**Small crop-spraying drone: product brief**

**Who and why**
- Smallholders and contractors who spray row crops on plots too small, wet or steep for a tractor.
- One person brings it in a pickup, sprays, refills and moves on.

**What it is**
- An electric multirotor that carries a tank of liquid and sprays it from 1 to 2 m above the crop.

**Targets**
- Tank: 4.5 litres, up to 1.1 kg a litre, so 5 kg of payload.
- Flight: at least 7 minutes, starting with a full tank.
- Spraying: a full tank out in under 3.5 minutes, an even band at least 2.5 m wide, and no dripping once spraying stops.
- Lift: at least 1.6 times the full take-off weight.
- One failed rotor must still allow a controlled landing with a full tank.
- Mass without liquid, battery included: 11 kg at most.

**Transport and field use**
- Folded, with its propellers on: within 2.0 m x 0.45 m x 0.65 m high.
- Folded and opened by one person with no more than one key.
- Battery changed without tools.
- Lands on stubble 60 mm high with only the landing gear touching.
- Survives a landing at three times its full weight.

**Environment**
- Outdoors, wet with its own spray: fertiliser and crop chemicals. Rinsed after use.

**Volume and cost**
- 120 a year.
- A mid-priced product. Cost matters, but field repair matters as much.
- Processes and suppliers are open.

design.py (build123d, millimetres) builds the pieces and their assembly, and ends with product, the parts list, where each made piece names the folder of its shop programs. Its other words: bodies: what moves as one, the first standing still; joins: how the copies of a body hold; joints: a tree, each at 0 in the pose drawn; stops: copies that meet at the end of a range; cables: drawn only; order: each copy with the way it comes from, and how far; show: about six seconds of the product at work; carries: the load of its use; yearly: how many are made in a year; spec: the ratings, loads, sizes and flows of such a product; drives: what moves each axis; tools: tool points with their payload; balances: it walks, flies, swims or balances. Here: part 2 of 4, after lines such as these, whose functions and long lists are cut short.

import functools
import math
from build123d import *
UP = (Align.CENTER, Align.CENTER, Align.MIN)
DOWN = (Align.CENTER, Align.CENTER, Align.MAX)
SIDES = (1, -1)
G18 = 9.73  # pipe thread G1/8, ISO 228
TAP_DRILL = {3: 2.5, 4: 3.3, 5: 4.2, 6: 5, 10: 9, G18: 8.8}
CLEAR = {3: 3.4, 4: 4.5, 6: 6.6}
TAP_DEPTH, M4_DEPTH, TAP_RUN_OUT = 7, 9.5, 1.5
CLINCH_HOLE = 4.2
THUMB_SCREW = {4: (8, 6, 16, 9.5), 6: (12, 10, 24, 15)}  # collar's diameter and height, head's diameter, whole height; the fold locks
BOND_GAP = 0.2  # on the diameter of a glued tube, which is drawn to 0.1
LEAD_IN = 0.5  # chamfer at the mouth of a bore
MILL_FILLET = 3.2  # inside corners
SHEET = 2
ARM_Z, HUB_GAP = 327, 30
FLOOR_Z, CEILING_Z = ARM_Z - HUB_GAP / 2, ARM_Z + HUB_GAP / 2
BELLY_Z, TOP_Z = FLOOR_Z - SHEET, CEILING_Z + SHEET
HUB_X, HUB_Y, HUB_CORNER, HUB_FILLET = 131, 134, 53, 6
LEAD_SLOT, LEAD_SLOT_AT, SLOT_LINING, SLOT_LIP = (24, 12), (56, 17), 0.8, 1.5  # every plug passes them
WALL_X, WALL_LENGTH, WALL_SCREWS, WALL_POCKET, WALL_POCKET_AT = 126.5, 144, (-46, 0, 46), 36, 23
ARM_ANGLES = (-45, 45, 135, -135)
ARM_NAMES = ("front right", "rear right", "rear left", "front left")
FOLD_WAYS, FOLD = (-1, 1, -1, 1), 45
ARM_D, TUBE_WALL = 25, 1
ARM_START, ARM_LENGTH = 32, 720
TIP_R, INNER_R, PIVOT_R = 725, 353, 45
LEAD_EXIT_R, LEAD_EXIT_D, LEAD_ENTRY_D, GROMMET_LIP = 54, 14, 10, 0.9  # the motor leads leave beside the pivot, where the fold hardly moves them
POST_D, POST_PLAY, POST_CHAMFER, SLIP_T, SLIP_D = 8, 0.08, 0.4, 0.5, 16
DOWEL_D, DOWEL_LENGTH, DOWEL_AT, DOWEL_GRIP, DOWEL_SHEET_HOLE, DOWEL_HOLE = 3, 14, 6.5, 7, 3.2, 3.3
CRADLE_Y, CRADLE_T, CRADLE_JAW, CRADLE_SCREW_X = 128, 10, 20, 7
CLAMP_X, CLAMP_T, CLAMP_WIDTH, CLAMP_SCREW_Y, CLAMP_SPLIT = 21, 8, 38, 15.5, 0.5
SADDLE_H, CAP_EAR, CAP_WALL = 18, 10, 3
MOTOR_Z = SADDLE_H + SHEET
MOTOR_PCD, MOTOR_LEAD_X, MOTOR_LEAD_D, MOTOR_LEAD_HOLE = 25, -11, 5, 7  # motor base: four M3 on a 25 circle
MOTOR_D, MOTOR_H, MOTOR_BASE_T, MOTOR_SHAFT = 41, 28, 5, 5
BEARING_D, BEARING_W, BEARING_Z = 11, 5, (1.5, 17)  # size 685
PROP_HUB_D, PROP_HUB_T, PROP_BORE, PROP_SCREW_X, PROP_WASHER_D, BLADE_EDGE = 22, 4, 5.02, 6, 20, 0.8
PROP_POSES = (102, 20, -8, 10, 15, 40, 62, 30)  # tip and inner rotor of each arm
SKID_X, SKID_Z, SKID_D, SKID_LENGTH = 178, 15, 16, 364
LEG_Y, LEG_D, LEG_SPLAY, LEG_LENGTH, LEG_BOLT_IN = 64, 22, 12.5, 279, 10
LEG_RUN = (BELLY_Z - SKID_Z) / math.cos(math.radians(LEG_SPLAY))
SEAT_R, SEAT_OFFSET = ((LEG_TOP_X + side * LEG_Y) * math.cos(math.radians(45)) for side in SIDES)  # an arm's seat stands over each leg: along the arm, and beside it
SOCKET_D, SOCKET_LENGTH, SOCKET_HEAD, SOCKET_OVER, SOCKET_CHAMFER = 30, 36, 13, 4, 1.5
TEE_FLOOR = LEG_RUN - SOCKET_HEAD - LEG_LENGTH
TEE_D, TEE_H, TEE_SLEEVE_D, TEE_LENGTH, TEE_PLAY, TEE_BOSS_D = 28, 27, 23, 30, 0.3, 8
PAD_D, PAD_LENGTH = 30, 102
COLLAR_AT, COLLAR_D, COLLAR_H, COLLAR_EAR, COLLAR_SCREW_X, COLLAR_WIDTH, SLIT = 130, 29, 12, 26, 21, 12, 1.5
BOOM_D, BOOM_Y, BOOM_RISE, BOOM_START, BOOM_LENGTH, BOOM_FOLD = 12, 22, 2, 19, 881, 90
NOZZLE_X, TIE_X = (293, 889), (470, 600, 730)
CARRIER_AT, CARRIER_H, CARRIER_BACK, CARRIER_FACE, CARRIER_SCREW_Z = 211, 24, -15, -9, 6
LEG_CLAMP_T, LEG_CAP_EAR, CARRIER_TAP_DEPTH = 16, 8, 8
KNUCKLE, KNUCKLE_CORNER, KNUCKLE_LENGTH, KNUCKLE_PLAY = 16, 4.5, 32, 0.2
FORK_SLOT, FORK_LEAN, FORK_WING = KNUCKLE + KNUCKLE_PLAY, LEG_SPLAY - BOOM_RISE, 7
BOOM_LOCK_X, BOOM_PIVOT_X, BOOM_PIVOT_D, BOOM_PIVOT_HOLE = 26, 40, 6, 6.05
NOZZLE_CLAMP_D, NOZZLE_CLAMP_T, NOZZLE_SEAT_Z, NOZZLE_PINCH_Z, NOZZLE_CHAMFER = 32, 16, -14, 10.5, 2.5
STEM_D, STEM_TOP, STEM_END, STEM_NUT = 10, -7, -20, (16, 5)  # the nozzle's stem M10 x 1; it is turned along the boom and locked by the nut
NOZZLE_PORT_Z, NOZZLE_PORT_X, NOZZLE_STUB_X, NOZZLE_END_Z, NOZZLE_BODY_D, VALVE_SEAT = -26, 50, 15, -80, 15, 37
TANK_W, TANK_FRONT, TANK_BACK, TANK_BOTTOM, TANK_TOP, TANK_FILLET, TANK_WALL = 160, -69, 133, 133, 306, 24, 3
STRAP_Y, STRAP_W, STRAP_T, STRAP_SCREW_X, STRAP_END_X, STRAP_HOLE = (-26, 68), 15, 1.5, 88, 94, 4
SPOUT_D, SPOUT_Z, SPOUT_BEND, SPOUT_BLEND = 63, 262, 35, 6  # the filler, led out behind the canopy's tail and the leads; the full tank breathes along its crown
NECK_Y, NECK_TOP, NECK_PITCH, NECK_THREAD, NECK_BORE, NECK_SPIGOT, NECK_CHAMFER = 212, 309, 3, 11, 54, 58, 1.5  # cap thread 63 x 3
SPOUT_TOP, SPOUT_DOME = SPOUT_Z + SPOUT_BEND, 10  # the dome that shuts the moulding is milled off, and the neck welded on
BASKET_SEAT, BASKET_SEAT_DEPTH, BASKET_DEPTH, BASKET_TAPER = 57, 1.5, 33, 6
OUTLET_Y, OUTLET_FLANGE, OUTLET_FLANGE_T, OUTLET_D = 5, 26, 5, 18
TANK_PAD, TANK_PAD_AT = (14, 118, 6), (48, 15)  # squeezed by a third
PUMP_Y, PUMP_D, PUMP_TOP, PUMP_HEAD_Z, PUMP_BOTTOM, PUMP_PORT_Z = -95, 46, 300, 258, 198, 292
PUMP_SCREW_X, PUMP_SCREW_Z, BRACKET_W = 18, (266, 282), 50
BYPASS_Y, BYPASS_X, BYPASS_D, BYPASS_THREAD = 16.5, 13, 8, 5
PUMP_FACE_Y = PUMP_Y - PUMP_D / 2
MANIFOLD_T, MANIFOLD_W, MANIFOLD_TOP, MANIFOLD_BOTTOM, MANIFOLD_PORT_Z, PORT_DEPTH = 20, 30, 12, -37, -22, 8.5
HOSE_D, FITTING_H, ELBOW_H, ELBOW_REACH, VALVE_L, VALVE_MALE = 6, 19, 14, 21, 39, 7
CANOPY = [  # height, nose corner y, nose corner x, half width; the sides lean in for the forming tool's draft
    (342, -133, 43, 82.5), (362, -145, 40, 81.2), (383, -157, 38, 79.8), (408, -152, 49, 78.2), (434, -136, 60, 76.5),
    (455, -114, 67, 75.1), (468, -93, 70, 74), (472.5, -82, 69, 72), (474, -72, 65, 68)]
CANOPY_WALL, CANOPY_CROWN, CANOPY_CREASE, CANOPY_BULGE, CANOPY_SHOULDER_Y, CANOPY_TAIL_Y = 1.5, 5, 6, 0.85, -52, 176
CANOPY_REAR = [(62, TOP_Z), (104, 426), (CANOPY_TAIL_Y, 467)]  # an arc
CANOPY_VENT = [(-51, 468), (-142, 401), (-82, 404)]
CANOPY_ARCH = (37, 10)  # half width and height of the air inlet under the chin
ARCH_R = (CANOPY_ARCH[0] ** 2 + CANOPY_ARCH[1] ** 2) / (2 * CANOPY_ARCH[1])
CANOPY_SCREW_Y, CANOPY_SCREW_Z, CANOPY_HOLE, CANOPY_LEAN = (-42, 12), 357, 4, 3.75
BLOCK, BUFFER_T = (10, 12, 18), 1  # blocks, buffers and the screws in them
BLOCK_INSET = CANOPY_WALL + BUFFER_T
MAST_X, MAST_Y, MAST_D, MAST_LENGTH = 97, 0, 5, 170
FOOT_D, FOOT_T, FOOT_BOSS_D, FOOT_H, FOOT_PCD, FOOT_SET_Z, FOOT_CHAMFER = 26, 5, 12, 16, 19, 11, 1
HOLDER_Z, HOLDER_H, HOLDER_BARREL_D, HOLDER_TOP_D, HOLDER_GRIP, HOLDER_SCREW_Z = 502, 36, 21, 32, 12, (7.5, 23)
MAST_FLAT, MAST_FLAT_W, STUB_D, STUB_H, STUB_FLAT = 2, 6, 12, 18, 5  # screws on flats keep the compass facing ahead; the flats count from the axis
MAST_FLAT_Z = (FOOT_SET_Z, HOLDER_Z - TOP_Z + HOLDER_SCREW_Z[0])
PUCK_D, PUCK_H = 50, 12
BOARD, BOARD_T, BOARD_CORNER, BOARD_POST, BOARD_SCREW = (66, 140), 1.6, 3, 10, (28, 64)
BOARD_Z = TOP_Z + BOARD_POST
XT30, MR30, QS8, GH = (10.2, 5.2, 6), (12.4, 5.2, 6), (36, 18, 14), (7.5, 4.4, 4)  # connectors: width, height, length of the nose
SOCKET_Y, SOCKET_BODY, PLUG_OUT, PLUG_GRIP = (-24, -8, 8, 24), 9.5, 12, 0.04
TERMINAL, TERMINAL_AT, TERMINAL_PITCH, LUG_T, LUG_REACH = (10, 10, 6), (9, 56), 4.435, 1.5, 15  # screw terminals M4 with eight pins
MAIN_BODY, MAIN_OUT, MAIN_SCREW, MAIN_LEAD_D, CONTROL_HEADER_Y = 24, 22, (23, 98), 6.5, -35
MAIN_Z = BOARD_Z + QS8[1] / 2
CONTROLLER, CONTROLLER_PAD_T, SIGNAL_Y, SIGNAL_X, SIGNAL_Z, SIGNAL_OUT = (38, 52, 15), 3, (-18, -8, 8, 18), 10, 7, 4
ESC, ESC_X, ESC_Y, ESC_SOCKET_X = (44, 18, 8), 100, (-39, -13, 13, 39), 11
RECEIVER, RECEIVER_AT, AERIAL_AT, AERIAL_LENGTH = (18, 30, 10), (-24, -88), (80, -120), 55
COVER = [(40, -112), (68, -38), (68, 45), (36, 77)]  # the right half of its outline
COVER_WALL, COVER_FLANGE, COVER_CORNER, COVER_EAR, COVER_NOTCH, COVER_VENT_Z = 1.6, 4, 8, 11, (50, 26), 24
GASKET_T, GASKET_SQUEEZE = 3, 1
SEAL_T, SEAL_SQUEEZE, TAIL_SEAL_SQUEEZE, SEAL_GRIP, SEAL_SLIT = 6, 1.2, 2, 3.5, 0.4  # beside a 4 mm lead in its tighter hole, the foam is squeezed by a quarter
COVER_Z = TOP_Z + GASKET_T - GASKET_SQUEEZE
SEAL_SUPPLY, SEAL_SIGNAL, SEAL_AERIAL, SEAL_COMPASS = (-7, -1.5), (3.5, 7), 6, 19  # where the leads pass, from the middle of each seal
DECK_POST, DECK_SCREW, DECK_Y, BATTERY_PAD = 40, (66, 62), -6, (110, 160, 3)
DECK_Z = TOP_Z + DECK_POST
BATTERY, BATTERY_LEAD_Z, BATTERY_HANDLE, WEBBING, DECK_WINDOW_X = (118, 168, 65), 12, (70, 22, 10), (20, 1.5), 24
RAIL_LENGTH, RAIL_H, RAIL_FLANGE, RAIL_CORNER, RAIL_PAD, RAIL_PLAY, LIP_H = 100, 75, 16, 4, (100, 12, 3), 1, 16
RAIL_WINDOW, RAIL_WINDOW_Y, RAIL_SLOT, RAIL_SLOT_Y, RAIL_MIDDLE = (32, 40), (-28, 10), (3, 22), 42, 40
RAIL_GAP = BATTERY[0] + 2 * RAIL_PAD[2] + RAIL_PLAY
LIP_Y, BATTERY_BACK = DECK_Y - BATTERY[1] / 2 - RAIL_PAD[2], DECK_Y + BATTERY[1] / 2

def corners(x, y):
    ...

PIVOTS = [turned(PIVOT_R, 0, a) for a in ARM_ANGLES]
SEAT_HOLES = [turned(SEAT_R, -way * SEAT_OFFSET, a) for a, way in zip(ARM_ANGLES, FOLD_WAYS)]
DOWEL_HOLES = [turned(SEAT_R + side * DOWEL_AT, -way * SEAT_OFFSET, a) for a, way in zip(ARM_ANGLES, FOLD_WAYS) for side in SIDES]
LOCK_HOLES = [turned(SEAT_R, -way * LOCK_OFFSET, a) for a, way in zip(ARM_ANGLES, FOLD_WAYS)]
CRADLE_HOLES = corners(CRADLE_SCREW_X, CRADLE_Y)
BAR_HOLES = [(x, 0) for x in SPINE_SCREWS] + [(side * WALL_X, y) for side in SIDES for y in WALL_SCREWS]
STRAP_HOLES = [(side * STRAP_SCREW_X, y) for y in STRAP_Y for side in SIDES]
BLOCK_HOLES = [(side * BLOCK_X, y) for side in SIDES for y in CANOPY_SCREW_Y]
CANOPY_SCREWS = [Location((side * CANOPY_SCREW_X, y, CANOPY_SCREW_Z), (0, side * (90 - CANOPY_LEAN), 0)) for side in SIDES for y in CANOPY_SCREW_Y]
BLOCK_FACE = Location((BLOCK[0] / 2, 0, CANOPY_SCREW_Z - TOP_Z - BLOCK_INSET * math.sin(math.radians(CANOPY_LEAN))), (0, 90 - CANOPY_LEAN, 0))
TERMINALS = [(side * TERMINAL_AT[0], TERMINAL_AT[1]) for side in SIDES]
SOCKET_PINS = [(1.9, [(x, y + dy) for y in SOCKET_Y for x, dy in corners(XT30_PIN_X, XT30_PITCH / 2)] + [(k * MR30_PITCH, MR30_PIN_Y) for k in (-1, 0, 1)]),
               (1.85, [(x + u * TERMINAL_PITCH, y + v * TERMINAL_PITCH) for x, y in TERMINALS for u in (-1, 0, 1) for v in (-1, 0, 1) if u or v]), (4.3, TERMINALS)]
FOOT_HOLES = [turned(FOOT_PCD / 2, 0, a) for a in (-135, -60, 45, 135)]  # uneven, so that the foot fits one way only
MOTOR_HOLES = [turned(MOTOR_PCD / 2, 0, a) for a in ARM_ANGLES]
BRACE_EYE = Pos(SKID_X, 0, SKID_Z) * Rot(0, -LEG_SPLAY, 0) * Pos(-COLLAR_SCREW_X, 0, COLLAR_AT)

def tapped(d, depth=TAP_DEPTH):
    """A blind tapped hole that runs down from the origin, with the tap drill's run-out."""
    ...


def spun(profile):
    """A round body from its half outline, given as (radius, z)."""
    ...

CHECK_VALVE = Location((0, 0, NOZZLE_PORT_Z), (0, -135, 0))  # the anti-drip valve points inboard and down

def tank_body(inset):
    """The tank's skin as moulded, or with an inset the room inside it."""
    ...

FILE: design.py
def make_tank():
    with BuildPart() as tank:
        add(tank_body(0))
        add(tank_body(TANK_WALL), mode=Mode.SUBTRACT)
        with Locations((0, NECK_Y, SPOUT_TOP)):
            Cylinder(SPOUT_D, 2 * SPOUT_DOME, align=UP, mode=Mode.SUBTRACT)
            Cylinder(NECK_SPIGOT / 2, TANK_WALL, align=DOWN, mode=Mode.SUBTRACT)
        with Locations((0, OUTLET_Y, TANK_BOTTOM)):
            Cylinder(OUTLET_D / 2, 4 * TANK_WALL, mode=Mode.SUBTRACT)
    return tank.part


def make_filler_neck():
    """Spin-welded into the spout."""
    with BuildPart() as neck:
        Cylinder(SPOUT_D / 2, NECK_TOP - SPOUT_TOP, align=UP)
        Cylinder(NECK_SPIGOT / 2, TANK_WALL, align=DOWN)
        chamfer(neck.edges().sort_by(Axis.Z)[-1], NECK_CHAMFER)
        chamfer(neck.edges().sort_by(Axis.Z)[0], LEAD_IN)
        Hole(NECK_BORE / 2)
        with Locations((0, 0, NECK_TOP - SPOUT_TOP)):
            Cylinder(BASKET_SEAT / 2, BASKET_SEAT_DEPTH, align=DOWN, mode=Mode.SUBTRACT)
    return neck.part


def make_tank_cap():
    """Vented screw cap; the origin is on the neck's rim. The rear arms fold over it, and are opened for filling."""
    bore = SPOUT_D / 2
    with BuildPart() as cap:
        add(spun([(bore, -NECK_THREAD), (bore + 3.5, -NECK_THREAD), (bore + 3.5, 2.2), (bore + 2.5, 3.2), (0.75, 3.2), (0.75, 1.6), (bore, 1.6)]))
        with PolarLocations(bore + 4.5, 24):
            Cylinder(2, 30, mode=Mode.SUBTRACT)
    return cap.part


def make_cap_gasket():
    with BuildPart() as gasket:
        Cylinder(SPOUT_D / 2 - 0.2, 2, align=UP)
        Hole(NECK_BORE / 2 - 1)
    return gasket.part


def make_tank_outlet():
    """Spin-welded into the tank's floor and flush with it, so that the tank runs dry; the origin is on the tank's skin."""
    with BuildPart() as outlet:
        Cylinder(OUTLET_FLANGE / 2, OUTLET_FLANGE_T, align=DOWN)
        Cylinder(OUTLET_D / 2, TANK_WALL, align=UP)
        chamfer(outlet.edges().sort_by(Axis.Z)[-1], LEAD_IN)
        Hole(G18 / 2)
    return outlet.part


def make_tank_strainer():
    """Hangs in the filler neck under the cap, and lifts out to be rinsed."""
    rim, wall = BASKET_SEAT / 2 - 0.2, NECK_BORE / 2 - 0.3
    foot = wall - BASKET_TAPER
    with BuildPart() as strainer:
        add(spun([(wall - 1, 1), (rim, 1), (rim, 0), (wall, 0), (foot, -BASKET_DEPTH), (0, -BASKET_DEPTH), (0, 1 - BASKET_DEPTH), (foot - 0.8, 1 - BASKET_DEPTH)]))
        with Locations((0, 0, -BASKET_DEPTH / 2)):
            with PolarLocations(0, 6, angular_range=180):
                Box(NECK_BORE, 7, BASKET_DEPTH - 10, mode=Mode.SUBTRACT)  # windows for the mesh
    return strainer.part


def make_tank_strap():
    """Cut from sheet and bent; it stands at the height that it has on the aircraft."""
    x, low, top = TANK_W / 2 - STRAP_T / 2, TANK_BOTTOM + STRAP_T / 2, BELLY_Z - STRAP_T / 2
    with BuildPart() as strap:
        with BuildSketch(Plane.XZ):
            with BuildLine() as line:
                Polyline((-STRAP_END_X, top), (-x, top), (-x, low), (x, low), (x, top), (STRAP_END_X, top))
                fillet(line.vertices().group_by(Axis.Y)[0], TANK_FILLET - STRAP_T / 2)
                fillet([v for v in line.vertices() if abs(v.Y - top) < 0.01 and abs(v.X) < STRAP_SCREW_X], 1.5 * STRAP_T)
            trace(line_width=STRAP_T)
        extrude(amount=STRAP_W / 2, both=True)
        with Locations(*[(side * STRAP_SCREW_X, 0, top) for side in SIDES]):
            Cylinder(STRAP_HOLE / 2, 2 * STRAP_T, mode=Mode.SUBTRACT)
    return strap.part


def foam_pad(length, width, thickness):
    with BuildPart() as pad:
        with BuildSketch():
            RectangleRounded(length, width, 4)
        extrude(amount=thickness)
    return pad.part


def make_tank_pad():
    return foam_pad(*TANK_PAD)


def make_pump_bracket():
    """Hangs under the nose; it stands where it is on the aircraft."""
    front = PUMP_FACE_Y - SHEET
    with BuildPart() as bracket:
        with BuildSketch(Plane.YZ) as section:
            Polygon((front, PUMP_HEAD_Z), (PUMP_FACE_Y, PUMP_HEAD_Z), (PUMP_FACE_Y, BELLY_Z), (-HUB_Y, BELLY_Z), (-HUB_Y, BELLY_Z - SHEET), (front, BELLY_Z - SHEET), align=None)
            fillet([v for v in section.vertices() if (v.X, v.Y) == (PUMP_FACE_Y, BELLY_Z)], 2 * SHEET)
            fillet([v for v in section.vertices() if (v.X, v.Y) == (front, BELLY_Z - SHEET)], SHEET)
        extrude(amount=BRACKET_W / 2, both=True)
        with Locations(*[(side * CRADLE_SCREW_X, -CRADLE_Y, BELLY_Z) for side in SIDES]):
            Hole(CLEAR[3] / 2)
        with Locations(*[Location((side * PUMP_SCREW_X, front, z), (90, 0, 0)) for side in SIDES for z in PUMP_SCREW_Z]):
            Hole(CLEAR[3] / 2)
    return bracket.part


BYPASS = Location((-PUMP_D / 2, BYPASS_Y, PUMP_PORT_Z), (0, -90, 0))


def make_bypass_valve():
    """Cap, spring and poppet in the pump's head; it opens at 3.5 bar, whatever the pump's speed and however many tips are blocked."""
    seat, bore = -PUMP_D / 2, BYPASS_D / 2
    coils = [point for z in range(-6, -19, -2) for point in ((1.6, z), (2.6, z - 0.5), (1.6, z - 1))]
    return spun([(0, 4), (4.5, 4), (5, 3.5), (5, 0), (bore, 0), (bore, -BYPASS_THREAD), (1.6, -BYPASS_THREAD), *coils, (1.6, seat + 3), (2.8, seat + 3), (2.8, seat + 0.8), (1, seat - 1), (0, seat - 1)])


def make_pump_body():
    """Motor below, crank room and diaphragm head above; the ports are G1/8. z counts from the ground."""
    half = PUMP_D / 2
    with BuildPart() as pump:
        with BuildSketch(Plane.XY.offset(PUMP_HEAD_Z)):
            RectangleRounded(PUMP_D, PUMP_D, 2)
        extrude(amount=PUMP_TOP - PUMP_HEAD_Z)
        add(spun([(0, PUMP_BOTTOM - 4), (7, PUMP_BOTTOM - 4), (8, PUMP_BOTTOM), (half - 2.5, PUMP_BOTTOM), (half - 0.5, PUMP_BOTTOM + 2), (half - 0.5, PUMP_HEAD_Z), (0, PUMP_HEAD_Z)]))
        with Locations((0, 0, PUMP_BOTTOM)):
            with PolarLocations(16, 4, start_angle=45):
                Cylinder(2.75, 2.5, align=DOWN)  # heads of the motor's tie screws
        add(spun([(0, 197.9), (2.53, 197.9), (2.53, 208), (11.5, 208), (11.5, 250), (2.53, 250), (2.53, 262), (13, 262), (13, 278), (0, 278)]), mode=Mode.SUBTRACT)
        with Locations(Location((0, 0, 270), (-90, 0, 0))):
            Cylinder(1, PUMP_D, align=UP, mode=Mode.SUBTRACT)  # the crank room's vent
        with Locations((0, 0, PUMP_PORT_Z)):
            Cylinder(11, 9, mode=Mode.SUBTRACT)  # the room over the diaphragm
            Cylinder(2.25, PUMP_D, rotation=(0, 90, 0), mode=Mode.SUBTRACT)
        with Locations(*[Location((side * half, 0, PUMP_PORT_Z), (0, 90 * side, 0)) for side in SIDES]):
            Cylinder(G18 / 2, PORT_DEPTH, align=DOWN, mode=Mode.SUBTRACT)
        with Locations(BYPASS):  # leads from the outlet past the valve's seat back to the inlet
            Cylinder(BYPASS_D / 2, half, align=DOWN, mode=Mode.SUBTRACT)
            Cylinder(2, half + BYPASS_X + 2, align=DOWN, mode=Mode.SUBTRACT)
        with Locations(*[Location((side * BYPASS_X, 0, PUMP_PORT_Z), (-90, 0, 0)) for side in SIDES]):
            Cylinder(1.4, BYPASS_Y, align=UP, mode=Mode.SUBTRACT)
        with Locations(*[Location((side * PUMP_SCREW_X, -half, z), (90, 0, 0)) for side in SIDES for z in PUMP_SCREW_Z]):
            Cylinder(1.5, TAP_DEPTH + 1, align=DOWN, mode=Mode.SUBTRACT)
    return pump.part


def make_pump_rotor():
    with BuildPart() as rotor:
        add(spun([(0, 198), (2.5, 198), (2.5, 209), (11, 209), (11, 249), (2.5, 249), (2.5, 274), (0, 274)]))
        with Locations((1.5, 0, 268)):
            Cylinder(9.5, 7)  # the eccentric with its bearing
    return rotor.part


def make_manifold():
    """A tee with three G1/8 ports, screwed to the back of a boom carrier; x points to the carrier."""
    with BuildPart() as block:
        with Locations((0, 0, MANIFOLD_BOTTOM)):
            Box(MANIFOLD_T, MANIFOLD_W, MANIFOLD_TOP - MANIFOLD_BOTTOM, align=UP)
        with Locations((0, 0, MANIFOLD_PORT_Z)):
            Cylinder(TAP_DRILL[G18] / 2, MANIFOLD_W, rotation=(90, 0, 0), mode=Mode.SUBTRACT)
            Cylinder(TAP_DRILL[G18] / 2, MANIFOLD_PORT_Z - MANIFOLD_BOTTOM, align=DOWN, mode=Mode.SUBTRACT)
        with Locations(*MANIFOLD_PORTS):
            Cylinder(G18 / 2, PORT_DEPTH, align=DOWN, mode=Mode.SUBTRACT)
        with Locations(*[Location((MANIFOLD_T / 2, 0, side * CARRIER_SCREW_Z), (0, 90, 0)) for side in SIDES]):
            add(tapped(4, M4_DEPTH), mode=Mode.SUBTRACT)
    return block.part


MANIFOLD_PORTS = [*[Location((0, side * MANIFOLD_W / 2, MANIFOLD_PORT_Z), (-90 * side, 0, 0)) for side in SIDES], Location((0, 0, MANIFOLD_BOTTOM), (180, 0, 0))]


def make_hose_fitting():
    with BuildPart() as fitting:
        add(spun([(0, -6), (G18 / 2 - 0.5, -6), (G18 / 2, -5.5), (G18 / 2, 0), (5.9, 0), (5.9, 16), (4, 16.5), (4, 17.6), (5, 17.6), (5, FITTING_H), (0, FITTING_H)]))
        with BuildSketch():
            RegularPolygon(6.5, 6, major_radius=False)
        extrude(amount=5)
        Hole(2.25)
        with Locations((0, 0, FITTING_H)):
            Hole(HOSE_D / 2 + 0.1, depth=17)
    return fitting.part


def make_hose_elbow():
    with BuildPart() as elbow:
        add(spun([(0, -6), (G18 / 2 - 0.5, -6), (G18 / 2, -5.5), (G18 / 2, 0), (6.2, 0), (6.2, ELBOW_H + 4), (4, ELBOW_H + 6.4), (0, ELBOW_H + 6.4)]))
        with BuildSketch():
            RegularPolygon(6.5, 6, major_radius=False)
        extrude(amount=5)
        with Locations(Location((0, 0, ELBOW_H), (0, 90, 0))):
            add(spun([(0, 0), (5.9, 0), (5.9, 18), (4, 18.5), (4, 19.6), (5, 19.6), (5, ELBOW_REACH), (0, ELBOW_REACH)]))
            add(spun([(0, 0), (2, 0), (2, 4), (HOSE_D / 2 + 0.1, 4), (HOSE_D / 2 + 0.1, ELBOW_REACH), (0, ELBOW_REACH)]), mode=Mode.SUBTRACT)
        with Locations((0, 0, ELBOW_H + 2.2)):
            Cylinder(2.1, 30, align=DOWN, mode=Mode.SUBTRACT)
    return elbow.part


def make_drain_valve_body():
    """The pipe runs along x, male end first."""
    with BuildPart() as body:
        with Locations(Location((-VALVE_L / 2, 0, 0), (0, 90, 0))):
            add(spun([(0, 0), (G18 / 2 - 0.6, 0), (G18 / 2, 0.6), (G18 / 2, VALVE_MALE), (8, VALVE_MALE), (8, VALVE_L), (0, VALVE_L)]))
        for start, length in ((VALVE_MALE - VALVE_L / 2, 5), (VALVE_L / 2, -9.5)):
            with BuildSketch(Plane.YZ.offset(start)):
                RegularPolygon(8.5, 6, major_radius=False)
            extrude(amount=length)
        Cylinder(5, 15.5, align=UP)
        Cylinder(3, VALVE_L, rotation=(0, 90, 0), mode=Mode.SUBTRACT)
        with Locations(Location((VALVE_L / 2, 0, 0), (0, 90, 0))):
            Cylinder(G18 / 2, 7.5, align=DOWN, mode=Mode.SUBTRACT)
        Sphere(4.35, mode=Mode.SUBTRACT)
        Cylinder(2.6, 25, align=UP, mode=Mode.SUBTRACT)
    return body.part


def make_drain_valve_handle():
    with BuildPart() as handle:
        Sphere(4.2)
        Cylinder(2.5, 17, align=UP)
        Cylinder(3, VALVE_L, rotation=(0, 90, 0), mode=Mode.SUBTRACT)
        with BuildSketch(Plane.XY.offset(15.8)):
            Circle(5)
            SlotOverall(22, 5.5)
        extrude(amount=9.2)
        fillet(handle.faces().sort_by(Axis.Z)[-1].edges(), 0.8)
    return handle.part


# ---------------------------------------------------------------- canopy and antenna

def even(rows, count=36):
    """Rows at even steps, on curves that pass through the given ones and never overshoot them."""
    steps = [math.dist(a[:2], b[:2]) + 2 * abs(a[3] - b[3]) for a, b in zip(rows, rows[1:])]
    rates = [[(v - u) / h for u, v in zip(a, b)] for a, b, h in zip(rows, rows[1:], steps)]
    slopes = [rates[0], *([2 * p * q / (p + q) if p * q > 0 else 0 for p, q in zip(a, b)] for a, b in zip(rates, rates[1:])), rates[-1]]
    out = []
    for i in range(count):
        s, k = i * sum(steps) / (count - 1), 0
        while k < len(steps) - 1 and s > steps[k]:
            s, k = s - steps[k], k + 1
        t, h = s / steps[k], steps[k]
        out.append([(1 + 2 * t) * (1 - t) ** 2 * a + t * (1 - t) ** 2 * h * p + t * t * (3 - 2 * t) * b + t * t * (t - 1) * h * q
                    for a, b, p, q in zip(rows[k], rows[k + 1], slopes[k], slopes[k + 1])])
    return out


def bow(start, pull, end):
    """A curve from start to end that leaves and arrives toward the point pull."""
    steps = [k / 8 for k in range(9)]
    return Edge.make_spline([start * (1 - t) ** 2 + pull * 2 * t * (1 - t) + end * t ** 2 for t in steps], parameters=steps)


def canopy_section(z, nose_y, nose_x, half, crease, back):
    """One level of the canopy: a flat side, a swept cheek, a crease and a crowned nose."""
    rear, shoulder, corner = Vector(half, back, z), Vector(half, CANOPY_SHOULDER_Y, z), Vector(nose_x, nose_y, z)
    bulge = Vector(nose_x + CANOPY_BULGE * (half - nose_x), (CANOPY_SHOULDER_Y + nose_y) / 2, z)
    crown = Vector(0, nose_y - 2 * CANOPY_CROWN, z)
    before, after = (corner + (to - corner).normalized() * crease for to in (bulge, crown))
    right = [(rear, shoulder), (shoulder, bulge, before), (before, corner, after)]
    left = [[Vector(-p.X, p.Y, p.Z) for p in run[::-1]] for run in right[::-1]]
    runs = [*right, (after, crown, left[0][0]), *left, (left[-1][-1], rear)]
    return Wire([Edge.make_line(*run) if len(run) == 2 else bow(*run) for run in runs])


def canopy_levels(inset):
    """The levels of the skin, or of a surface that lies inset inside it."""
    rows, levels = even(CANOPY), []
    for (z, y, x, half), under, over in zip(rows, rows[:1] + rows, rows[1:] + rows[-1:]):
        rise, retreat, inward, taper = over[0] - under[0], over[1] - under[1], under[2] - over[2], under[3] - over[3]
        sweep = math.atan2(CANOPY_BULGE * (half - x), (CANOPY_SHOULDER_Y - y) / 2)
        nose, cheek, side = (math.atan2(run, rise) for run in (retreat, inward * math.cos(sweep) + retreat * math.sin(sweep), taper))
        drop = inset * max(math.sin(nose), 0)
        back, across, narrower = ((inset - drop * math.sin(lean)) / math.cos(lean) for lean in (nose, cheek, side))
        levels.append((z - drop, y + back, x - (across - back * math.sin(sweep)) / math.cos(sweep), half - narrower, CANOPY_CREASE - 0.6 * inset))
    return levels


def canopy_body(inset, back=CANOPY_TAIL_Y + 10):
    return Solid.make_loft([canopy_section(*row, back + inset) for row in canopy_levels(inset)])


def canopy_vent():
    with BuildSketch() as vent:
        Polygon(*CANOPY_VENT, align=None)
        fillet(vent.vertices(), MILL_FILLET)
    return vent.sketch


def make_canopy():
    """It stands where it is on the aircraft, and is open at the back for the battery."""
    half, roof = CANOPY[0][3], CANOPY[-1][0]
    with BuildPart() as canopy:
        add(canopy_body(0))
        add(canopy_body(CANOPY_WALL), mode=Mode.SUBTRACT)
        with Locations((0, 0, TOP_Z)):
            Box(4 * half, 4 * CANOPY_TAIL_Y, 10, align=DOWN, mode=Mode.SUBTRACT)
        with BuildSketch(Plane.YZ):
            with BuildLine():
                ThreePointArc(*CANOPY_REAR)
                Polyline(CANOPY_REAR[-1], (CANOPY_TAIL_Y, roof + 5), (CANOPY_TAIL_Y + 30, roof + 5), (CANOPY_TAIL_Y + 30, CANOPY_REAR[0][1]), CANOPY_REAR[0])
            make_face()
        extrude(amount=2 * half, both=True, mode=Mode.SUBTRACT)
        cheek_vent = extrude(Plane.YZ.offset(half / 2) * canopy_vent(), amount=half, dir=(1, 0, 0), mode=Mode.SUBTRACT)
        mirror(cheek_vent, about=Plane.YZ, mode=Mode.SUBTRACT)
        with BuildSketch(Plane.XZ.offset(HUB_Y - 8)):
            with Locations((0, TOP_Z + CANOPY_ARCH[1] - ARCH_R)):
                Circle(ARCH_R)
        extrude(amount=40, mode=Mode.SUBTRACT)
        with Locations(*CANOPY_SCREWS):
            Cylinder(CANOPY_HOLE / 2, 10, mode=Mode.SUBTRACT)
    return canopy.part


def make_canopy_block():
    with BuildPart() as block:
        with Locations((-BLOCK[0] / 2, 0, 0)):
            Box(2 * BLOCK[0], *BLOCK[1:], align=(Align.MIN, Align.CENTER, Align.MIN))
        with Locations(Rot(180, 0, 0)):
            add(tapped(3), mode=Mode.SUBTRACT)
        with Locations(BLOCK_FACE):
            Cylinder(BLOCK[2], BLOCK[2], align=UP, mode=Mode.SUBTRACT)
            Hole(1.5)
    return block.part


def make_canopy_buffer():
    """One each side of the canopy's wall; squeezed, they lock the screw, for thread lock would crack the shell."""
    with BuildPart() as washer:
        Cylinder(4.5, BUFFER_T, align=UP)
        Hole(1.6)
    return washer.part


def make_mast_foot():
    with BuildPart() as foot:
        Cylinder(FOOT_D / 2, FOOT_T, align=UP)
        Cylinder(FOOT_BOSS_D / 2, FOOT_H, align=UP)
        chamfer(foot.edges().sort_by(Axis.Z)[-1], FOOT_CHAMFER)
        Hole((MAST_D + BOND_GAP) / 2)
        with Locations(*FOOT_HOLES):
            Hole(1.5)
        with Locations(Location((0, 0, FOOT_SET_Z), (0, 90, 0))):
            Cylinder(1.5, FOOT_BOSS_D, align=UP, mode=Mode.SUBTRACT)
    return foot.part


def make_mast():
    with BuildPart() as mast:
        Cylinder(MAST_D / 2, MAST_LENGTH, align=UP)
        with Locations(*[(MAST_FLAT, 0, z) for z in MAST_FLAT_Z]):
            Box(MAST_D, MAST_D, MAST_FLAT_W, align=(Align.MIN, Align.CENTER, Align.CENTER), mode=Mode.SUBTRACT)
    return mast.part


HOLDER_OUTLINE = [(FOOT_BOSS_D / 2, 0), (HOLDER_BARREL_D / 2, 5), (HOLDER_BARREL_D / 2, HOLDER_H - 9), (HOLDER_TOP_D / 2, HOLDER_H - 2), (HOLDER_TOP_D / 2, HOLDER_H)]


def make_antenna_holder():
    bore, cup = (MAST_D + BOND_GAP) / 2, (STUB_D + BOND_GAP) / 2
    with BuildPart() as holder:
        add(spun([(bore, 0), *HOLDER_OUTLINE, (cup, HOLDER_H), (cup, HOLDER_GRIP), (bore, HOLDER_GRIP)]))
        with Locations(*[Location((0, 0, z), (0, 90, 0)) for z in HOLDER_SCREW_Z]):
            Cylinder(1.5, HOLDER_BARREL_D, align=UP, mode=Mode.SUBTRACT)
    return holder.part


def make_antenna():
    with BuildPart() as puck:
        Cylinder(PUCK_D / 2, PUCK_H, align=UP)
        fillet(puck.edges().sort_by(Axis.Z)[-1], 7)
        chamfer(puck.edges().sort_by(Axis.Z)[0], 2)
        Cylinder(STUB_D / 2, STUB_H, align=DOWN)
        chamfer(puck.edges().sort_by(Axis.Z)[0], LEAD_IN)
        with Locations((STUB_FLAT, 0, HOLDER_SCREW_Z[1] - HOLDER_H)):
            Box(STUB_D, STUB_D, MAST_FLAT_W, align=(Align.MIN, Align.CENTER, Align.CENTER), mode=Mode.SUBTRACT)
    return puck.part


# ---------------------------------------------------------------- electrics

def make_power_board():
    with BuildPart() as board:
        with BuildSketch():
            RectangleRounded(*BOARD, BOARD_CORNER)
            with Locations(*corners(*BOARD_SCREW)):
                Circle(1.6, mode=Mode.SUBTRACT)
            for d, pins in SOCKET_PINS:
                with Locations(*pins):
                    Circle(d / 2, mode=Mode.SUBTRACT)
        extrude(amount=BOARD_T)
    return board.part


def connector(length, size, way, nose):
    """Half of a keyed power connector. It stands on z = 0; the halves meet at the origin, and this one lies toward way along x."""
    width, height, deep = size
    grip = 0 if nose else PLUG_GRIP
    with BuildPart() as half:
        with Locations((way * length / 2, 0, 0)):
            Box(length, width, height, align=UP)
            with GridLocations(length / 5, width, 3, 2):
                Cylinder(0.3, 3 * height, mode=Mode.SUBTRACT)  # finger grips
        with BuildSketch(Plane.YZ) as key:
            with Locations((0, height / 2)):
                Rectangle(width - 1.6 - grip, height - 1.6 - grip)
            chamfer(key.vertices().group_by(Axis.X)[0], height / 5)
        extrude(amount=-way * deep if nose else way * deep, mode=Mode.ADD if nose else Mode.SUBTRACT)
    return half.part


def make_battery_socket():
    with BuildPart() as socket:
        add(connector(MAIN_BODY, QS8, -1, False))
        with BuildSketch():
            with Locations((-MAIN_BODY / 2, 0)):
                SlotCenterToCenter(2 * MAIN_SCREW[0], 8, rotation=90)
                Rectangle(MAIN_BODY, QS8[0] - 1, mode=Mode.SUBTRACT)
                with GridLocations(0, 2 * MAIN_SCREW[0], 1, 2):
                    Circle(CLEAR[3] / 2, mode=Mode.SUBTRACT)
        extrude(amount=SHEET)
    return socket.part


def make_power_terminal():
    with BuildPart() as terminal:
        Box(*TERMINAL, align=UP)
        Hole(2)
    return terminal.part


def make_ring_lug():
    """Crimped on a lead of the battery's socket; the barrel points along y."""
    barrel = MAIN_LEAD_D / 2 + 0.5
    with BuildPart() as lug:
        with BuildSketch():
            Circle(TERMINAL[0] / 2)
            Rectangle(2 * barrel - 1, LUG_REACH / 2, align=(Align.CENTER, Align.MIN))
        extrude(amount=LUG_T)
        Hole(4.3 / 2)
        with Locations(Location((0, LUG_REACH, MAIN_Z - BOARD_Z - BOARD_T - TERMINAL[2]), (90, 0, 0))):
            Cylinder(barrel, LUG_REACH - TERMINAL[0] / 2 - 1, align=UP)
    return lug.part


def cased_unit(length, width, height, radius=2):
    with BuildPart() as unit:
        with BuildSketch():
            RectangleRounded(length, width, radius)
        extrude(amount=height)
        chamfer(unit.edges().group_by(Axis.Z)[-1], radius / 2)
    return unit.part


MOTOR_SOCKET = Location((ESC_SOCKET_X, 0, ESC[2]), (0, 0, 180))
SIGNAL_SOCKETS = [*[Location((side * CONTROLLER[0] / 2, y, SIGNAL_Z), (0, 0, 90 - 90 * side)) for side in SIDES for y in SIGNAL_Y],
                  *[Location((a * SIGNAL_X, b * CONTROLLER[1] / 2, SIGNAL_Z), (0, 0, 90 * b)) for a, b in ((1, -1), (-1, -1), (1, 1))]]


def make_speed_controller():
    with BuildPart() as controller:
        add(cased_unit(*ESC))
        with Locations((-6, 0, ESC[2])):
            with GridLocations(0, 3, 1, 5):
                Box(24, 1.4, 3, mode=Mode.SUBTRACT)  # cooling fins
        with Locations(MOTOR_SOCKET):
            add(connector(SOCKET_BODY, MR30, -1, True))
    return controller.part


def make_flight_controller():
    """It has a keyed socket for each speed controller, the board, the receiver and the satellite antenna."""
    with BuildPart() as controller:
        add(cased_unit(*CONTROLLER, 3))
        with Locations(*SIGNAL_SOCKETS):
            with Locations((-GH[2], 0, 0)):
                Box(GH[2], GH[0] - 1, GH[1], align=(Align.MIN, Align.CENTER, Align.MIN), mode=Mode.SUBTRACT)
            add(connector(GH[2] + 1, GH, -1, False))
    return controller.part


def make_aerial():
    with BuildPart() as aerial:
        Cylinder(6, 6, align=UP)
        chamfer(aerial.edges().sort_by(Axis.Z)[-1], 2)
        Cylinder(1.25, AERIAL_LENGTH, align=UP)
    return aerial.part


def cover_outline(inset):
    with BuildSketch() as face:
        Polygon(*COVER, *[(-x, y) for x, y in COVER[::-1]], align=None)
        fillet(face.vertices(), COVER_CORNER)
        if inset:
            offset(amount=-inset)
    return face.sketch


def make_electronics_cover():
    """Shuts board, flight controller and receiver off from spray; its ears ride on the deck's spacers, and the deck presses it on its gasket."""
    height = DECK_Z - COVER_Z
    with BuildPart() as cover:
        extrude(cover_outline(0), amount=height)
        with BuildSketch(Plane.XY.offset(height)):
            with Locations(*corners(*DECK_SCREW)):
                Circle(COVER_EAR / 2)
            with GridLocations(0, 2 * DECK_SCREW[1], 1, 2):
                Rectangle(2 * DECK_SCREW[0], COVER_EAR)
            with Locations(*corners(*DECK_SCREW)):
                Circle(CLEAR[6] / 2, mode=Mode.SUBTRACT)
        extrude(amount=-SHEET)
        extrude(Pos(0, 0, SHEET) * cover_outline(COVER_WALL), amount=height - SHEET - COVER_WALL, mode=Mode.SUBTRACT)
        extrude(cover_outline(COVER_FLANGE), amount=SHEET, mode=Mode.SUBTRACT)
        with Locations((0, COVER[-1][1], 0)):
            Box(COVER_NOTCH[0], 3 * COVER_FLANGE, COVER_NOTCH[1], align=UP, mode=Mode.SUBTRACT)
        with Locations(Location((0, COVER[0][1], COVER_VENT_Z), (90, 0, 0))):
            Cylinder(3, 3 * COVER_WALL, mode=Mode.SUBTRACT)  # the barometer breathes through a membrane
    return cover.part


def make_cover_gasket():
    with BuildPart() as gasket:
        extrude(cover_outline(0), amount=GASKET_T)
        extrude(cover_outline(COVER_FLANGE), amount=GASKET_T, mode=Mode.SUBTRACT)
    return gasket.part


def make_vent_patch():
    with BuildPart() as patch:
        Cylinder(6, 0.4, align=UP)
    return patch.part


def lead_seal(outline, holes):
    """Closed-cell foam that is squeezed into an opening; the leads, given as (x, diameter), are laid in through a slit."""
    with BuildPart() as seal:
        with BuildSketch():
            add(outline)
            for x, d in holes:
                with Locations((x, 0)):
                    Circle(d / 2, mode=Mode.SUBTRACT)
            with Locations((min(holes)[0], 0)):
                Rectangle(COVER_NOTCH[0], SEAL_SLIT, align=(Align.MIN, Align.CENTER), mode=Mode.SUBTRACT)
        extrude(amount=SEAL_T)
    return seal.part


def slot_seal(holes):
    with BuildSketch() as outline:
        SlotOverall(*[size + 2 * SEAL_SQUEEZE for size in LEAD_SLOT])
    return lead_seal(outline.sketch, holes)


def make_side_seal():
    return slot_seal([*[(x, SEAL_GRIP) for x in SEAL_SUPPLY], *[(x, 1.5) for x in SEAL_SIGNAL]])


def make_nose_seal():
    return slot_seal([(0, SEAL_GRIP), *[(side * SEAL_AERIAL, 1.5) for side in SIDES]])


def make_tail_seal():
    with BuildSketch() as outline:
        with Locations((0, COVER_Z + (COVER_NOTCH[1] + TAIL_SEAL_SQUEEZE) / 2 - MAIN_Z)):
            Rectangle(COVER_NOTCH[0] + 2 * TAIL_SEAL_SQUEEZE, COVER_NOTCH[1] + TAIL_SEAL_SQUEEZE)
    return lead_seal(outline.sketch, [*[(x, MAIN_LEAD_D) for x, _ in TERMINALS], (SEAL_COMPASS, 3)])


def make_controller_pad():
    return foam_pad(CONTROLLER[0] - 2, CONTROLLER[1] - 2, CONTROLLER_PAD_T)


def deck_floor():
    with BuildSketch() as floor:
        with Locations((0, BATTERY_BACK)):
            RectangleRounded(RAIL_GAP - 2 * SHEET, BATTERY_BACK - LIP_Y - SHEET, 8, align=(Align.CENTER, Align.MAX))
        with GridLocations(0, 2 * DECK_SCREW[1], 1, 2):
            SlotCenterToCenter(2 * DECK_SCREW[0], 12)  # ears for the spacers
        with Locations((0, DECK_Y)):
            with GridLocations(2 * DECK_WINDOW_X, 52, 2, 3):
                RectangleRounded(36, 40, 6, mode=Mode.SUBTRACT)
        with Locations(*corners(*DECK_SCREW)):
            Circle(CLEAR[3] / 2, mode=Mode.SUBTRACT)
    return floor.sketch

def rail_openings():
    """Windows and the strap's slot; x runs along the rail, and y up from its middle."""
    with BuildSketch() as openings:
        with Locations(*[(y, 0) for y in RAIL_WINDOW_Y]):
            RectangleRounded(*RAIL_WINDOW, 6)
        with Locations((RAIL_SLOT_Y, 0)):
            RectangleRounded(*RAIL_SLOT, 1)
    return openings.sketch


def bent_section(*points):
    """Sheet along a line through its middle, bent at each corner."""
    with BuildSketch() as section:
        with BuildLine():
            FilletPolyline(*points, radius=1.5 * SHEET)
        trace(line_width=SHEET)
    return section.sketch


def make_battery_deck():
    """The pack slides in from behind, between two rails and under their flanges, up to the lip; all of them are padded."""
    x, y, low, top = (RAIL_GAP + SHEET) / 2, LIP_Y - SHEET / 2, SHEET / 2, RAIL_H - SHEET / 2
    with BuildPart() as deck:
        extrude(deck_floor(), amount=SHEET)
        for side in SIDES:
            rail = bent_section((side * (x - 2 * SHEET), low), (side * x, low), (side * x, top), (side * (x + low - RAIL_FLANGE), top))
            extrude(Plane.XZ * rail, amount=RAIL_LENGTH / 2, both=True)
        fillet([edge for edge in deck.edges().filter_by(Axis.Z) if edge.center().Z > top - low], RAIL_CORNER)
        extrude(Plane.YZ * bent_section((y + 2 * SHEET, low), (y, low), (y, LIP_H)), amount=RAIL_LENGTH / 2, both=True)
        fillet([edge for edge in deck.edges().filter_by(Axis.Y) if abs(edge.center().Z - LIP_H) < 0.01], RAIL_CORNER)
        extrude(Plane.YZ * Pos(0, RAIL_MIDDLE) * rail_openings(), amount=RAIL_GAP, both=True, mode=Mode.SUBTRACT)
    return deck.part


def make_battery_pad():
    return foam_pad(*BATTERY_PAD)


def make_rail_pad():
    return foam_pad(*RAIL_PAD)


def make_battery():
    with BuildPart() as pack:
        Box(*BATTERY, align=UP)
        fillet(pack.edges(), 4)
        with BuildSketch(Plane.XY.offset(BATTERY[2] - 5)):  # the handle
            with Locations((0, BATTERY[1] / 2)):
                RectangleRounded(BATTERY_HANDLE[0], 2 * BATTERY_HANDLE[1], 8)
                RectangleRounded(BATTERY_HANDLE[0] - 6, 2 * BATTERY_HANDLE[1] - 6, 5, mode=Mode.SUBTRACT)
        extrude(amount=-BATTERY_HANDLE[2])
    return pack.part


def make_battery_strap():
    """Hook-and-loop webbing that is looped through both rails and closes behind the pack, which it draws against the lip."""
    half = WEBBING[1] / 2
    inside, outside, turn, flank = RAIL_GAP / 2 - half, RAIL_GAP / 2 + SHEET + half, RAIL_SLOT_Y + RAIL_SLOT[0] / 2 - half, BATTERY[0] / 2 + half
    right = [(outside, RAIL_LENGTH / 2), (outside, turn), (inside, turn), (inside, RAIL_LENGTH / 2), (flank, BATTERY_BACK - 8), (flank, BATTERY_BACK + half)]
    with BuildPart() as strap:
        with BuildSketch():
            with BuildLine() as line:
                Polyline(*right, *[(-x, y) for x, y in right[::-1]])
                fillet(line.vertices().group_by(Axis.Y)[-1], 4 + half)
                offset(amount=half)
            make_face()
        extrude(amount=WEBBING[0] / 2, both=True)
    return strap.part


def make_oval_grommet():
    length, width = LEAD_SLOT
    with BuildPart() as grommet:
        for z, height, grow, mode in ((-SLOT_LIP, SLOT_LIP, SLOT_LIP, Mode.ADD), (0, SHEET, 0, Mode.ADD), (SHEET, SLOT_LIP, SLOT_LIP, Mode.ADD),
                                      (-SLOT_LIP, SHEET + 2 * SLOT_LIP, -SLOT_LINING, Mode.SUBTRACT)):
            with BuildSketch(Plane.XY.offset(z)):
                SlotOverall(length + 2 * grow, width + 2 * grow)
            extrude(amount=height, mode=mode)
    return grommet.part


# ---------------------------------------------------------------- fasteners

def screw(d, length, head, socket):
    with BuildPart() as bolt:
        add(spun([(0, -length), (0.38 * d, -length), (d / 2, 0.12 * d - length), (d / 2, 0), *head, (0, head[-1][1])]))
        with BuildSketch(Plane.XY.offset(head[-1][1])):
            RegularPolygon(socket / 2, 6, major_radius=False)
        extrude(amount=-0.55 * head[-1][1], mode=Mode.SUBTRACT)
    return bolt.part


@functools.cache
def button_screw(d, length):
    head = {3: 5.7, 4: 7.6, 5: 9.5, 6: 10.5}[d] / 2
    return screw(d, length, [(head, 0), (head, 0.08 * d), (0.9 * head, 0.22 * d), (0.7 * head, 0.42 * d), (0.44 * head, 0.55 * d)], {3: 2, 4: 2.5, 5: 3, 6: 4}[d])


@functools.cache
def cap_screw(d, length):
    head = {3: 5.5, 4: 7}[d] / 2
    return screw(d, length, [(head, 0), (head, 0.9 * d), (head - 0.1 * d, d)], {3: 2.5, 4: 3}[d])


def make_set_screw():
    with BuildPart() as grub:
        add(spun([(0, -4), (1.15, -4), (1.5, -3.64), (1.5, 0), (0, 0)]))
        with BuildSketch():
            RegularPolygon(0.75, 6, major_radius=False)
        extrude(amount=-1.5, mode=Mode.SUBTRACT)
    return grub.part


def make_shoulder_screw():
    shoulder = BOOM_PIVOT_D / 2
    return screw(5, 9.5, [(shoulder, 0), (shoulder, 20), (5, 20), (5, 24.1), (4.6, 24.5)], 3)


def make_lock_nut():
    with BuildPart() as nut:
        with BuildSketch():
            RegularPolygon(2.75, 6, major_radius=False)
        extrude(amount=2.4)
        add(spun([(0, 2.4), (2.6, 2.4), (2.6, 3.4), (2.2, 4), (0, 4)]))
        Hole(1.5)
    return nut.part


def make_clinch_nut():
    return spun([(1.5, -0.9), (CLINCH_HOLE / 2, -0.9), (CLINCH_HOLE / 2, 0), (3.15, 0), (3.15, 1.5), (1.5, 1.5)])


def spacer(length):
    return spun([(1.5, 0), (3, 0), (3, length), (1.5, length)])


def thumb_screw(d, length):
    """Knurled, with a collar; the socket takes a key."""
    collar, collar_h, head, height = THUMB_SCREW[d]
    with BuildPart() as bolt:
        add(screw(d, length, [(collar / 2, 0), (collar / 2, collar_h), (head / 2 - 0.5, collar_h), (head / 2, collar_h + 0.5), (head / 2, height - 0.5), (head / 2 - 0.5, height)], d - 1))
        with Locations((0, 0, collar_h)):
            with PolarLocations(head / 2, 24):
                Box(0.6, 0.6, height, rotation=(0, 0, 45), align=UP, mode=Mode.SUBTRACT)
    return bolt.part


def make_dowel():
    return spun([(0, 0), (DOWEL_D / 2 - 0.3, 0), (DOWEL_D / 2, 0.3), (DOWEL_D / 2, DOWEL_LENGTH - 0.3), (DOWEL_D / 2 - 0.3, DOWEL_LENGTH), (0, DOWEL_LENGTH)])


def make_stem_nut():
    flats, height = STEM_NUT
    with BuildPart() as nut:
        with BuildSketch():
            RegularPolygon(flats / 2, 6, major_radius=False)
        extrude(amount=height)
        add(spun([(0, 0), (flats / 2, 0), (flats / 2 + 1.5, 1.2), (flats / 2 + 1.5, height - 1.2), (flats / 2, height), (0, height)]), mode=Mode.INTERSECT)
        Hole(STEM_D / 2)
    return nut.part


# ---------------------------------------------------------------- where each copy stands

OVER = Rot(180, 0, 0)
TO_X, TO_Y, FROM_Y = Rot(0, 90, 0), Rot(-90, 0, 0), Rot(90, 0, 0)  # z is laid along +x, +y or -y
ACROSS_ARM = Location(Plane(origin=(0, 0, 0), x_dir=(0, 1, 0), z_dir=(1, 0, 0)))  # z along the arm, y up

ARMS = [Location((0, 0, ARM_Z), (0, 0, a)) for a in ARM_ANGLES]
MOUNTS = [arm * place for arm in ARMS for place in (Pos(TIP_R, 0, 0), Pos(INNER_R, 0, 0) * OVER)]
MOTORS = [mount * Pos(0, 0, MOTOR_Z) for mount in MOUNTS]
CLAMPS = [mount * Pos(side * CLAMP_X, 0, 0) for mount in MOUNTS for side in SIDES]
ROTOR_NAMES = [f"{arm} {kind} rotor" for arm in ARM_NAMES for kind in ("tip", "inner")]
ROTOR_HANDS = (1, -1, -1, 1, 1, -1, -1, 1)
BELLS = [Location(motor.position, (0, 0, pose)) * Rot(180 * (k % 2), 0, 0) for k, (motor, pose) in enumerate(zip(MOTORS, PROP_POSES))]
PROPS = [bell * (Pos(0, 0, MOTOR_H + PROP_HUB_T) * OVER if k % 2 else Pos(0, 0, MOTOR_H)) for k, bell in enumerate(BELLS)]

FLANKS = [Rot(0, 0, a) * Pos(SKID_X, 0, SKID_Z) * Rot(0, -LEG_SPLAY, 0) for a in (0, 180)]  # the planes of the right and left legs
LEGS = [flank * Pos(0, side * LEG_Y, 0) for flank in FLANKS for side in SIDES]
SKID_ENDS = [flank * Rot(-90 * side, 0, 0) * Pos(0, 0, SKID_LENGTH / 2) for flank in FLANKS for side in SIDES]
COLLARS = [LEGS[1] * Pos(0, 0, COLLAR_AT), LEGS[2] * Pos(0, 0, COLLAR_AT) * OVER]
CROSS_BOLTS = [leg * Pos(0, 0, z) * Rot(-90 * SIDES[k % 2], 0, 0) for z in (LEG_RUN - SOCKET_HEAD - LEG_BOLT_IN, TEE_FLOOR + LEG_BOLT_IN) for k, leg in enumerate(LEGS)]
CARRIERS = [flank * Pos(0, 0, CARRIER_AT) for flank in FLANKS]
BOOMS = [carrier * Pos(CARRIER_FACE, side * BOOM_Y, 0) * Rot(0, FORK_LEAN, 0) for carrier, side in zip(CARRIERS, SIDES)]
NOZZLES = [boom * Pos(x, 0, 0) for boom in BOOMS for x in NOZZLE_X]
MANIFOLDS = [carrier * Pos(CARRIER_BACK - MANIFOLD_T / 2, -side * BOOM_Y, 0) for carrier, side in zip(CARRIERS, SIDES)]
DRAIN_VALVE = MANIFOLDS[1] * Pos(0, 0, MANIFOLD_BOTTOM + VALVE_MALE - VALVE_L / 2) * TO_X
PUMP = Pos(0, PUMP_Y, 0)
OUTLET = Pos(0, OUTLET_Y, TANK_BOTTOM)
MAST = Pos(MAST_X, MAST_Y, 0)
POWER_SOCKETS = [Location((side * BOARD[0] / 2, y, BOARD_Z + BOARD_T), (0, 0, 90 - 90 * side)) for side in SIDES for y in SOCKET_Y]
PUMP_SOCKET = Location((0, -BOARD[1] / 2, BOARD_Z + BOARD_T), (0, 0, -90))
MAIN_SOCKET = Location((0, MAIN_SCREW[1] + MAIN_BODY / 2, BOARD_Z), (0, 0, 90))
FLIGHT_CONTROLLER = Pos(0, 0, BOARD_Z + BOARD_T + CONTROLLER_PAD_T)
SPEED_CONTROLLERS = [Location((side * ESC_X, y, FLOOR_Z), (0, 0, 90 - 90 * side)) for side in SIDES for y in ESC_Y]


def above(points, z):
    return [Pos(x, y, z) for x, y in points]


def below(points, z):
    return [Pos(x, y, z) * OVER for x, y in points]


PLACES = {
    "Lower plate": [Pos(0, 0, BELLY_Z)],
    "Upper plate": [Pos(0, 0, CEILING_Z)],
    "Hub spine": [Pos(0, 0, ARM_Z) * FROM_Y],
    "Side wall": [Rot(0, 0, a) * Pos(-WALL_X, 0, ARM_Z) * ACROSS_ARM for a in (180, 0)],
    "Arm seat": [Location((x, y, FLOOR_Z), (0, 0, a + 90 * way)) for (x, y), a, way in zip(SEAT_HOLES, ARM_ANGLES, FOLD_WAYS)],
    "Seat dowel": above(DOWEL_HOLES, FLOOR_Z + DOWEL_GRIP - DOWEL_LENGTH),
    "Seat screw, thread lock": above(SEAT_HOLES, TOP_Z),
    "Arm cradle": [Pos(0, side * CRADLE_Y, ARM_Z) * FROM_Y for side in SIDES],
    "Pivot post": above(PIVOTS, FLOOR_Z),
    "Slip washer": above(PIVOTS, FLOOR_Z) + above(PIVOTS, CEILING_Z - SLIP_T),
    "Post screw, thread lock": below(PIVOTS, BELLY_Z),
    "Post nut": above(PIVOTS, TOP_Z),
    "Lower hub screw, thread lock": below(CRADLE_HOLES[::2] + BAR_HOLES, BELLY_Z),
    "Upper hub screw, thread lock": above(CRADLE_HOLES + BAR_HOLES, TOP_Z),
    "Arm lock screw": above(LOCK_HOLES, TOP_Z),
    "Clinch nut": above(STRAP_HOLES, FLOOR_Z),
    "Oval grommet": [Pos(0, PUMP_Y, BELLY_Z)],
    "Side seal": [Location((x, y, CEILING_Z - SHEET), (0, 0, math.copysign(90, y))) for x, y in corners(*LEAD_SLOT_AT)],
    "Nose seal": [Pos(0, PUMP_Y, CEILING_Z - SHEET)],
    "Arm tube": ARMS,
    "Root block": [arm * Rot(90 + 90 * way, 0, 0) * Pos(ARM_START, 0, 0) * ACROSS_ARM for arm, way in zip(ARMS, FOLD_WAYS)],
    "Arm collar": [arm * Pos(SEAT_R, 0, 0) * Rot(0, 0, 90 + 90 * way) * ACROSS_ARM for arm, way in zip(ARMS, FOLD_WAYS)],
    "Arm plug": [arm * Pos(ARM_START + ARM_LENGTH, 0, 0) * TO_X for arm in ARMS],
    "Motor lead grommet": [mount * Pos(MOTOR_LEAD_X, 0, 0) for mount in MOUNTS],
    "Root grommet": [arm * Pos(LEAD_EXIT_R, 0, 0) * Rot(90 * way, 0, 0) for arm, way in zip(ARMS, FOLD_WAYS)],
    "Clamp saddle": [clamp * ACROSS_ARM for clamp in CLAMPS],
    "Clamp cap": [clamp * ACROSS_ARM for clamp in CLAMPS],
    "Clamp screw, thread lock": [clamp * Pos(0, side * CLAMP_SCREW_Y, -CLAMP_SPLIT - CAP_EAR) * OVER for clamp in CLAMPS for side in SIDES],
    "Plate screw, thread lock": [clamp * Pos(0, side * CLAMP_SCREW_Y, MOTOR_Z) for clamp in CLAMPS for side in SIDES],
    "Motor plate": [mount * Pos(0, 0, SADDLE_H) for mount in MOUNTS],
    "Motor screw, thread lock": [mount * place for mount in MOUNTS for place in below(MOTOR_HOLES, SADDLE_H)],
    "Motor base": MOTORS,
    "Motor stator": MOTORS,
    "Motor bearing": [motor * Pos(0, 0, z) for motor in MOTORS for z in BEARING_Z],
    "Motor bell": BELLS,
    "Propeller CCW": [prop for prop, hand in zip(PROPS, ROTOR_HANDS) if hand > 0],
    "Propeller CW": [prop for prop, hand in zip(PROPS, ROTOR_HANDS) if hand < 0],
    "Propeller washer": [bell * Pos(0, 0, MOTOR_H + PROP_HUB_T) for bell in BELLS],
    "Propeller screw, thread lock": [bell * Pos(side * PROP_SCREW_X, 0, MOTOR_H + PROP_HUB_T + SHEET) for bell in BELLS for side in SIDES],
    "Leg socket": [leg * Pos(0, 0, LEG_RUN) for leg in LEGS],
    "Leg": [leg * Pos(0, 0, TEE_FLOOR) for leg in LEGS],
    "Skid tee": LEGS,
    "Leg bolt": [bolt * Pos(0, 0, SOCKET_D / 2) for bolt in CROSS_BOLTS],
    "Leg nut": [bolt * OVER * Pos(0, 0, SOCKET_D / 2) for bolt in CROSS_BOLTS],
    "Skid": [flank * TO_Y * Pos(0, 0, -SKID_LENGTH / 2) for flank in FLANKS],
    "Skid bolt": [leg * TO_X * Pos(0, 0, (TEE_SLEEVE_D + 1) / 2) for leg in LEGS],
    "Skid nut": [leg * TO_X * OVER * Pos(0, 0, (TEE_SLEEVE_D + 1) / 2) for leg in LEGS],
    "Skid pad": [end * Pos(0, 0, -PAD_LENGTH) for end in SKID_ENDS],
    "Skid plug": SKID_ENDS,
    "Brace collar": COLLARS,
    "Brace": [Pos(0, -LEG_Y - COLLAR_WIDTH / 2 - TUBE_WALL, BRACE_EYE.position.Z)],
    "Brace screw, thread lock": [collar * Pos(-COLLAR_SCREW_X, -COLLAR_WIDTH / 2 - 2 * TUBE_WALL, 0) * FROM_Y for collar in COLLARS],
    "Boom carrier": CARRIERS,
    "Leg cap": [leg * Pos(0, 0, CARRIER_AT) * Rot(0, 0, 90) for leg in LEGS],
    "Leg cap screw, thread lock": [leg * Pos(CLAMP_SPLIT + LEG_CAP_EAR, side * CLAMP_SCREW_Y, CARRIER_AT) * TO_X for leg in LEGS for side in SIDES],
    "Right fork": BOOMS[:1],
    "Left fork": BOOMS[1:],
    "Fork screw, thread lock": [carrier * Pos(CARRIER_BACK, side * BOOM_Y, z * CARRIER_SCREW_Z) * TO_X * OVER for carrier, side in zip(CARRIERS, SIDES) for z in SIDES],
    "Boom pivot screw, thread lock": [boom * Pos(BOOM_PIVOT_X, 0, -KNUCKLE / 2) for boom in BOOMS],
    "Boom lock screw": [boom * Pos(BOOM_LOCK_X, 0, KNUCKLE / 2) for boom in BOOMS],
    "Boom knuckle": BOOMS,
    "Boom tube": BOOMS,
    "Hose tie": [boom * Pos(x, 0, 0) for boom in BOOMS for x in TIE_X],
    "Nozzle clamp": [nozzle * FROM_Y for nozzle in NOZZLES],
    "Nozzle clamp screw, thread lock": [nozzle * FROM_Y * Pos(0, NOZZLE_PINCH_Z, NOZZLE_CLAMP_T / 2) for nozzle in NOZZLES],
    "Inner nozzle body": NOZZLES[::2],
    "End nozzle body": NOZZLES[1::2],
    "Stem nut": [nozzle * Pos(0, 0, NOZZLE_SEAT_Z - STEM_NUT[1]) for nozzle in NOZZLES],
    "Check diaphragm": [nozzle * CHECK_VALVE * Pos(0, 0, VALVE_SEAT) for nozzle in NOZZLES],
    "Check valve cap": [nozzle * CHECK_VALVE * Pos(0, 0, VALVE_SEAT) for nozzle in NOZZLES],
    "Nozzle strainer": [nozzle * Pos(0, 0, NOZZLE_END_Z) for nozzle in NOZZLES],
    "Spray tip": [nozzle * Pos(0, 0, NOZZLE_END_Z) for nozzle in NOZZLES],
    "Nozzle cap": [nozzle * Pos(0, 0, NOZZLE_END_Z) for nozzle in NOZZLES],
    "Tank": [Pos()],
    "Filler neck": [Pos(0, NECK_Y, SPOUT_TOP)],
    "Tank cap": [Pos(0, NECK_Y, NECK_TOP)],
    "Cap gasket": [Pos(0, NECK_Y, NECK_TOP - 0.4)],
    "Tank outlet": [OUTLET],
    "Tank strainer": [Pos(0, NECK_Y, NECK_TOP - BASKET_SEAT_DEPTH)],
    "Tank strap": [Pos(0, y, 0) for y in STRAP_Y],
    "Strap screw, thread lock": below(STRAP_HOLES, BELLY_Z - STRAP_T),
    "Tank pad": [Pos(side * TANK_PAD_AT[0], TANK_PAD_AT[1], BELLY_Z - TANK_PAD[2]) for side in SIDES],
    "Pump bracket": [Pos()],
    "Bracket screw, thread lock": below(CRADLE_HOLES[1::2], BELLY_Z - SHEET),
    "Pump body": [PUMP],
    "Pump rotor": [PUMP],
    "Bypass valve": [PUMP * BYPASS],
    "Pump screw, thread lock": [Pos(side * PUMP_SCREW_X, PUMP_FACE_Y - SHEET, z) * FROM_Y for side in SIDES for z in PUMP_SCREW_Z],
    "Manifold": MANIFOLDS,
    "Manifold screw": [carrier * Pos(CARRIER_FACE, -side * BOOM_Y, z * CARRIER_SCREW_Z) * TO_X for carrier, side in zip(CARRIERS, SIDES) for z in SIDES],
    "Hose fitting": [*[MANIFOLDS[0] * port for port in MANIFOLD_PORTS[::2]], *[MANIFOLDS[1] * port for port in MANIFOLD_PORTS[:2]],
                     DRAIN_VALVE * TO_X * Pos(0, 0, VALVE_L / 2), PUMP * Pos(PUMP_D / 2, 0, PUMP_PORT_Z) * TO_X],
    "Hose elbow": [OUTLET * Pos(0, 0, -OUTLET_FLANGE_T) * Rot(0, 0, -90) * OVER, PUMP * Pos(-PUMP_D / 2, 0, PUMP_PORT_Z) * TO_X * OVER,
                   MANIFOLDS[0] * MANIFOLD_PORTS[1] * Rot(0, 0, 90)],
    "Drain valve body": [DRAIN_VALVE],
    "Drain valve handle": [DRAIN_VALVE * Rot(0, 0, -90)],
    "Canopy": [Pos()],
    "Canopy block": [Location((x, y, TOP_Z), (0, 0, 180 * (x < 0))) for x, y in BLOCK_HOLES],
    "Canopy buffer": [screw * Pos(0, 0, z) for z in (-BLOCK_INSET, 0) for screw in CANOPY_SCREWS],
    "Canopy screw": [screw * Pos(0, 0, BUFFER_T) for screw in CANOPY_SCREWS],
    "Mast foot": [MAST * Pos(0, 0, TOP_Z)],
    "Mast set screw, thread lock": [MAST * Pos(MAST_FLAT + 4, 0, TOP_Z + FOOT_SET_Z) * TO_X],
